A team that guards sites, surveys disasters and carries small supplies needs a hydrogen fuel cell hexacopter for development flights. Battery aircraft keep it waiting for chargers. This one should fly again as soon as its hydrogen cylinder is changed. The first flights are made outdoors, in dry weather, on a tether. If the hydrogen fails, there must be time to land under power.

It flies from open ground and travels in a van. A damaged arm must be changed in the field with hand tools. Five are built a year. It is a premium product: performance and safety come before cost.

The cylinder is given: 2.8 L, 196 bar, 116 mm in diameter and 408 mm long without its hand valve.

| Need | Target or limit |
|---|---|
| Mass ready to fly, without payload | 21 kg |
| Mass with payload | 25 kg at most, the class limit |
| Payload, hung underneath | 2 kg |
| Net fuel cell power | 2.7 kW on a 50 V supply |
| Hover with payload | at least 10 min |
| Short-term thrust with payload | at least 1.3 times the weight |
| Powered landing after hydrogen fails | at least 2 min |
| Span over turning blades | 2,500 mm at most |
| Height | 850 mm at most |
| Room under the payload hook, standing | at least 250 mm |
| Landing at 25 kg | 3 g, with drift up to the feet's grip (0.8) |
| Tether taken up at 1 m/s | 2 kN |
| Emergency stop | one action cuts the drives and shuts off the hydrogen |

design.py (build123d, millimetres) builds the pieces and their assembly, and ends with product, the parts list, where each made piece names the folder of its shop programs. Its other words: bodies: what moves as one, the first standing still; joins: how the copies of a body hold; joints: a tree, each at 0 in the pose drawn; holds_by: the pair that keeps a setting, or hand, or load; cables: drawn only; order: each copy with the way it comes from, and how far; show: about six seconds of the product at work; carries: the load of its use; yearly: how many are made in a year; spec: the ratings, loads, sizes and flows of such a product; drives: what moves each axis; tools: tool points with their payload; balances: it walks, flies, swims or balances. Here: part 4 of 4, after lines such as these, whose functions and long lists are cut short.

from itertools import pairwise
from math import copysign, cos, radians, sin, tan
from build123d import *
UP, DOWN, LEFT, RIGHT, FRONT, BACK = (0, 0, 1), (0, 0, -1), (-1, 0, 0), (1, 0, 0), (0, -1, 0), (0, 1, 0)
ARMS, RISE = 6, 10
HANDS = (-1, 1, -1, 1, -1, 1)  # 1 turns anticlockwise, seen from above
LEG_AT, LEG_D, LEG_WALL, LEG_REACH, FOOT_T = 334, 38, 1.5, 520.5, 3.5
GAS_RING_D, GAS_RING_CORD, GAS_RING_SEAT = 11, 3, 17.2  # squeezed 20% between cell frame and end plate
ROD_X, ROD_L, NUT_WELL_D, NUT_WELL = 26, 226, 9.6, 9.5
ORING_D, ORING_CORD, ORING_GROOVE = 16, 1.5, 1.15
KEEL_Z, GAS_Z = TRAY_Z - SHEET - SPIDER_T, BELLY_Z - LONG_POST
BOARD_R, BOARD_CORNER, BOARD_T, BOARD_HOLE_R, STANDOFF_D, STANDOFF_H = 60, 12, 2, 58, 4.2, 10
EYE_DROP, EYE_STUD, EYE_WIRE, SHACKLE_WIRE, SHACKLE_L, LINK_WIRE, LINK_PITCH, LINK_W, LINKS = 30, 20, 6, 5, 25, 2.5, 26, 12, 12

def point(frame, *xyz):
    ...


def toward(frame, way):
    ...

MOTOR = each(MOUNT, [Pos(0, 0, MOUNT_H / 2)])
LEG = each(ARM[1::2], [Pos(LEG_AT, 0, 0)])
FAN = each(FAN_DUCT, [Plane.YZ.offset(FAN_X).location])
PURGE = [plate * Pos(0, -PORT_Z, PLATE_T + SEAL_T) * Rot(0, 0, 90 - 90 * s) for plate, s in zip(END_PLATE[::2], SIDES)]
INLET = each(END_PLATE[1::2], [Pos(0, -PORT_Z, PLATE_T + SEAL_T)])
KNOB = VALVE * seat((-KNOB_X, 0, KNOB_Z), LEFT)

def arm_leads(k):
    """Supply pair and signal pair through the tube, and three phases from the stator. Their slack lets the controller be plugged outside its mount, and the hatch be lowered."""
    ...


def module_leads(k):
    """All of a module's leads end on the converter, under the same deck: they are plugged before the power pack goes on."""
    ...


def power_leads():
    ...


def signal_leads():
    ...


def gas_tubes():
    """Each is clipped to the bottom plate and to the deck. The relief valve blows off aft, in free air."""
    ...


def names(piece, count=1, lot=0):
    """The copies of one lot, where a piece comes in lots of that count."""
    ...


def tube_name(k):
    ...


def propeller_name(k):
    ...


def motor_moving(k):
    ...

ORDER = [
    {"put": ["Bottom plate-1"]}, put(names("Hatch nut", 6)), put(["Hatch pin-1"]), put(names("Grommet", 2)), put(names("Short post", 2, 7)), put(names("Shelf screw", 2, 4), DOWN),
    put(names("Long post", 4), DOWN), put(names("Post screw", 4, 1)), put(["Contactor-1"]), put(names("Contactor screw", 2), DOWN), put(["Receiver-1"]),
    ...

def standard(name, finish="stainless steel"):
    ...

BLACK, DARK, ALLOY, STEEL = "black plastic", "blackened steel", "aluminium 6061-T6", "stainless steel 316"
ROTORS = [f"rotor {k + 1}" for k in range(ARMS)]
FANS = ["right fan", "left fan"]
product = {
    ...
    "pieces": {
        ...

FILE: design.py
        "Stack seal": {**standard(f"ORING {GAS_RING_D}x{GAS_RING_CORD}", "black rubber"), "material": "rubber FKM"},
        "Hub screw": standard("ISO4762 M4x80"),
        **{name: standard("ISO10511 M4") for name in ("Hub nut", "Bracket nut")},
        **{f"{use} screw": standard("ISO7380 M4x10") for use in ("Deck", "Hatch", "Shelf", "Post", "Contactor", "Converter")},
        **{f"{use} screw": standard("ISO7380 M3x8") for use in ("Controller", "Arch", "Mast")},
        **{f"{use} screw": standard("ISO7380 M3x6") for use in ("Underdeck", "Board", "Lug")},
        **{f"{use} insert": standard("INSERT M3x4", "brass") for use in ("Duct", "Cradle")},
        "Hatch nut": standard("CLINCH M4"),
        "Mast insert": standard("INSERT M3x6", "brass"),
        "Bracket screw": standard("ISO7380 M4x12"),
        "Lug nut": standard("ISO10511 M3"),
        "Coupler seal": standard(f"ORING {ORING_D}x{ORING_CORD}", "black rubber"),
        "Clocking screw": standard("ISO4026 M4x6"),
        **{f"{use} screw": standard("TAPPING 2.9x9.5") for use in ("Cover", "Chute")},
        "Motor screw": standard("ISO4762 M4x8"),
        "Propeller screw": standard("ISO4762 M3x14", DARK),
        "Leg screw": standard("ISO4762 M3x60", DARK),
        "Socket screw": standard("ISO4762 M3x10", DARK),
        "Leg nut": standard("ISO10511 M3", DARK),
        "Pinch screw": standard("ISO4762 M4x16"),
        "Tie rod": standard(f"ROD M3x{ROD_L}"),
        "Tie nut": standard("ISO10511 M3", DARK),
        "Band screw": standard("ISO4762 M3x6"),
        "Fan insert": standard("INSERT M4x6", "brass"),
        "Fan screw": standard("ISO7380 M4x40", DARK),
        "Standoff": standard(f"STANDOFF M3x{STANDOFF_H}"),
        "Switch nut": standard("ISO4035 M8x0.75"),
        "Camera base screw": standard("ISO7380 M5x10"),
        "Camera pivot screw": standard("ISO4762 M5x20"),
        "Eye nut": standard("ISO7040 M6"),
    },
    "bodies": {
        "frame": ["Bottom plate-1"],
        **{name: motor_moving(k) + propeller_name(k) + names("Propeller cap", 1, k) + names("Propeller screw", 4, k) for k, name in enumerate(ROTORS)},
        **{name: names("Fan rotor", 1, k) for k, name in enumerate(FANS)},
        "knob": ["Valve knob-1"],
    },
    "joins": [
        *[[pin, clamp, "press"] for pin, clamp in zip(names("Leg pin", 12), names("Leg clamp", 12))], ["Hatch pin-1", "Bottom plate-1", "press"],
        *[[f"Motor mount-{k + 1}", tube_name(k), "glue"] for k in range(ARMS)],
        *[[clamp, tube_name(2 * k + 1), "clamp"] for k in range(3) for clamp in names("Leg clamp", 2, 2 * k)],  # the upper halves grip too
        *[[f"{piece}-{k + 1}", f"Leg tube-{k + 1}", how] for k in range(3) for piece, how in (("Leg socket", "glue"), ("Leg socket", "clamp"), ("Foot", "press"))],
        *[[insert, host, "press"] for kind, lot, host in (
            ("Duct", 0, "Fan duct-1"), ("Duct", 1, "Fan duct-2"), ("Duct", 2, "Exhaust duct-1"), ("Duct", 3, "Exhaust duct-2"), ("Fan", 0, "Fan duct-1"), ("Fan", 1, "Fan duct-2"),
            ("Cradle", 0, "Cradle-1"), ("Cradle", 1, "Cradle-2")) for insert in names(f"{kind} insert", 4, lot)],  # knurled, and melted in
        *[[insert, "Mast-1", "press"] for insert in names("Mast insert", 2)],  # knurled, and melted in
        *[[part, plate, "press"] for piece, count, plate in (("Standoff", 6, "Hatch-1"), ("Hatch nut", 6, "Bottom plate-1")) for part in names(piece, count)],  # self-clinching
        *[[f"{piece} bush-{k + 1}", host, "press"] for k in range(ARMS) for piece, host in (("Tube", tube_name(k)), ("Phase", f"Motor mount-{k + 1}"))],
        *[[clip, "Deck-1", "clamp"] for clip in names("Edge clip", 4)],
        *[[clip, plate, "clamp"] for clip, plate in zip(names("Hose clip", 7), ["Top plate-1"] + 3 * ["Bottom plate-1"] + 3 * ["Deck-1"])],
        ["Post clip-1", "Tray post-4", "clamp"], ["Post clip-2", "Tray post-2", "clamp"],
        *[[end, "Pressure hose-1", "crimp"] for end in names("Hose end", 2)],
        *[[f"{use} plug-{k}", host, "press"] for k in (1, 2) for use, host in (  # held by their sprung contacts, and pulled by hand
            ("Battery", f"Battery-{k}"), ("Converter", "Hybrid converter-1"), ("Stack", "Hybrid converter-1"))],
        *[[part, "Power board-1", "solder"] for part in names("Arm connector", 6) + names("Bus terminal", 2)],  # their plugs and lugs come off
        *[[f"{piece}-{k}", base, "glue"] for k in (1, 2) for piece, base in (("Cradle pad", f"Cradle-{k}"), ("Battery pad", "Battery tray-1"), ("Exhaust skirt", "Deck-1"))],
        *[[pad, duct, "glue"] for n, duct in enumerate(names("Fan duct", 2) + names("Exhaust duct", 2)) for pad in names("Duct pad", 2, n)],
        *[[f"Cylinder strap-{k}", held, "tie"] for k in (1, 2) for held in ("Hydrogen cylinder-1", f"Cradle-{k}")],  # shut by a cam buckle, and opened for each change
        *[[f"Battery strap-{k}", f"Battery-{k}", "tie"] for k in (1, 2)],  # through the tray's slots, and shut by hook and loop
        *[[sleeve, tie, "press"] for sleeve, tie in zip(names("Rod sleeve", 16), names("Tie rod", 16))],  # shrunk on
        ["Stop pad-1", "Battery tray-1", "glue"], ["Sensor plug-1", "Pressure sensor-1", "crimp"],
        *[[part, base, "glue"] for part, base in (  # double-sided foam tape
            ("Controller pad-1", "Controller plate-1"), ("Flight controller-1", "Controller pad-1"), ("Receiver-1", "Bottom plate-1"), ("Status light-1", "Top plate-1"),
            ("Telemetry radio-1", "Radio shelf-1"), ("Satellite antenna-1", "Mast-1"), ("Beacon-1", "Fan duct-2"), ("Thermistor-1", "Fan duct-1"), ("Thermistor-2", "Fan duct-2"))],
        *[[lower, upper, "linked"] for upper, lower in pairwise(["Eye bolt-1", "Shackle-1", *names("Tether link", LINKS)])],
    ],
    "joints": [
        *[{"name": name, "type": "hinge", "on": "frame", "moves": name, "at": point(place, 0, 0, 16), "axis": toward(place, UP)} for name, place in zip(ROTORS + FANS, MOTOR + FAN)],
        {"name": "gas valve", "type": "hinge", "on": "frame", "moves": "knob", "at": point(KNOB, 0, 0, -8), "axis": toward(KNOB, UP), "range": [0, 360],
         "holds_by": ["Valve knob-1", "Cylinder valve-1"]},
    ],
    "drives": [
        # 100 rpm/V gives 0.095 N m/A: 1.5 N m at 16 A, 3 N m at 31 A, and up to 4,000 rpm at 50 V
        # Hover at 22.7 kg, leads included, takes 38 N, 2,550 rpm and 1.25 N m a rotor: 2.37 kW on the bus, and 2.69 kW with the payload
        # On the sagged packs' 41 V the rotors reach 3,280 rpm and 63 N: 1.7 times the weight, or 1.5 with the payload; the rest of the torque speeds them up
        *[{"joint": name, "by": [f"Motor stator-{k + 1}", f"Motor bell-{k + 1}"], "rated": 1.5, "peak": 3, "speed": 24000} for k, name in enumerate(ROTORS)],
        *[{"joint": name, "by": [f"Fan frame-{k + 1}", f"Fan rotor-{k + 1}"], "rated": 0.07, "peak": 0.15, "speed": 30000} for k, name in enumerate(FANS)],
    ],
    "tools": [{"on": "Eye bolt-1", "at": [0, 0, KEEL_Z - EYE_DROP], "payload_kg": 2}],
    "carries": [{"on": ["Eye bolt-1"], "newtons": 20}],
    "balances": True,
    # Stacks: 2 x 46 V 32 A, a 10 AWG pair with an XT60 from each to the hybrid converter: 2.94 kW gross, 2.7 kW after converter, fans, valves and avionics.
    # Batteries: 2 x 6S in series, 44.4 V, 198 A peak, 6 AWG and 200 A plugs to the converter's fused battery path; a lead of cell taps from each to its BMS.
    # The flight controller is set to land as soon as they can give only 90 Wh more.
    # Bus: 50 V up to 54 A, falling to the packs' 41 V at 188 A, for seconds; 6 AWG from the converter's 200 A plug, plus through the contactor, to the power board's 250 A terminals.
    # Standby: 50 V 2 A from the converter, ahead of the contactor. It and the bus each feed the power board's two 100 V step-down converters, through a diode.
    # 12 V 1 A, from the power board: supply valve and telemetry radio. 5 V 1 A, from the power board: flight controller.
    # The power board's six small plugs all differ. JST PH, for 5 and 12 V: valve 2 ways, radio 3, flight controller 4. JST XH, for 50 V: stop switch 2, contactor 3, standby 4.
    # Motors 1 to 6: sensorless 40 A controller in each mount, three plugged phase leads; 14 AWG pair from its XT60, twisted signal pair from the flight controller. No brakes or encoders.
    # Fans (48 V 1 A), purge valves (12 V), thermistors, both pressure sensors and the status light: plugged leads to the converter's stack controller, which reports on a CAN lead.
    # Receiver, radio and satellite antenna: one multi-core lead each to the flight controller; receiver and radio have two antennas each. Camera and beacon have their own cells.
    # Stop switch: it feeds the bus's 28 ohm precharge, the contactor's coil and the valve driver's gate. Pressed, it takes the bus off all six drives, and the supply valve falls shut.
    # Released, the bus charges to what the idling speed controllers leave; the stack controller closes the contactor after 1 s if it stands over 80% of the supply.
    # If the bus is shorted, or loaded with the contactor open, a 0.3 A resettable fuse cuts the precharge until the switch is pressed.
    # A bus that stays live with the switch pressed tells the stack controller of a welded contact.
    # The switch lies inside the ring of rotors and is for the ground crew; in flight the motors are stopped and the valve is shut by radio.
    "cables": [*[cable for k in range(ARMS) for cable in arm_leads(k)], *module_leads(0), *module_leads(1), *power_leads(), *signal_leads(), *gas_tubes()],
    # Torques: hub and cross screws 1.5 N m, leg and socket screws (class 12.9) 1.2 N m, pinch screws 2.5 N m, bus screws 4 N m.
    # Tie nuts are set by the height of their springs, not by torque.
    # Each screw in a tapped hole takes threadlocker; the clocking screws take the mount's epoxy.
    "order": ORDER,
    "show": [
        {"move": {"gas valve": 360}, "seconds": 1},
        {"move": {name: 720 for name in FANS}, "seconds": 1},
        {"move": {**{name: 1800 * hand for name, hand in zip(ROTORS, HANDS)}, **{name: 3600 for name in FANS}}, "seconds": 4, "steady": True},
    ],
    "spec": {
        "grams": 21000,
        "volts": 50, "watts": 2700,
        "flows": [{"of": "hydrogen", "bar": 0.7, "in": point(inlet, 0, 18, 10), "out": point(outlet, 33, 0, 8), "bore": 2} for inlet, outlet in zip(INLET, PURGE)],
        "loads": [
            {"on": "Motor mount-1", "newtons": 80, "way": toward(MOTOR[0], UP), "at": point(MOTOR[0], 0, 0, 0)},  # full thrust
            {"on": "Eye bolt-1", "newtons": 2000, "way": DOWN, "at": [0, 0, KEEL_Z - EYE_DROP]},  # the tether is taken up at 1 m/s
            {"on": "Leg tube-1", "newtons": 245, "way": UP, "at": point(LEG[0], 0, 0, -LEG_REACH)},  # a landing at 3 g
            {"on": "Leg tube-1", "newtons": 195, "way": toward(LEG[0], BACK), "at": point(LEG[0], 0, 0, -LEG_REACH)},  # the same with drift: all that the foot grips
        ],
    },
}
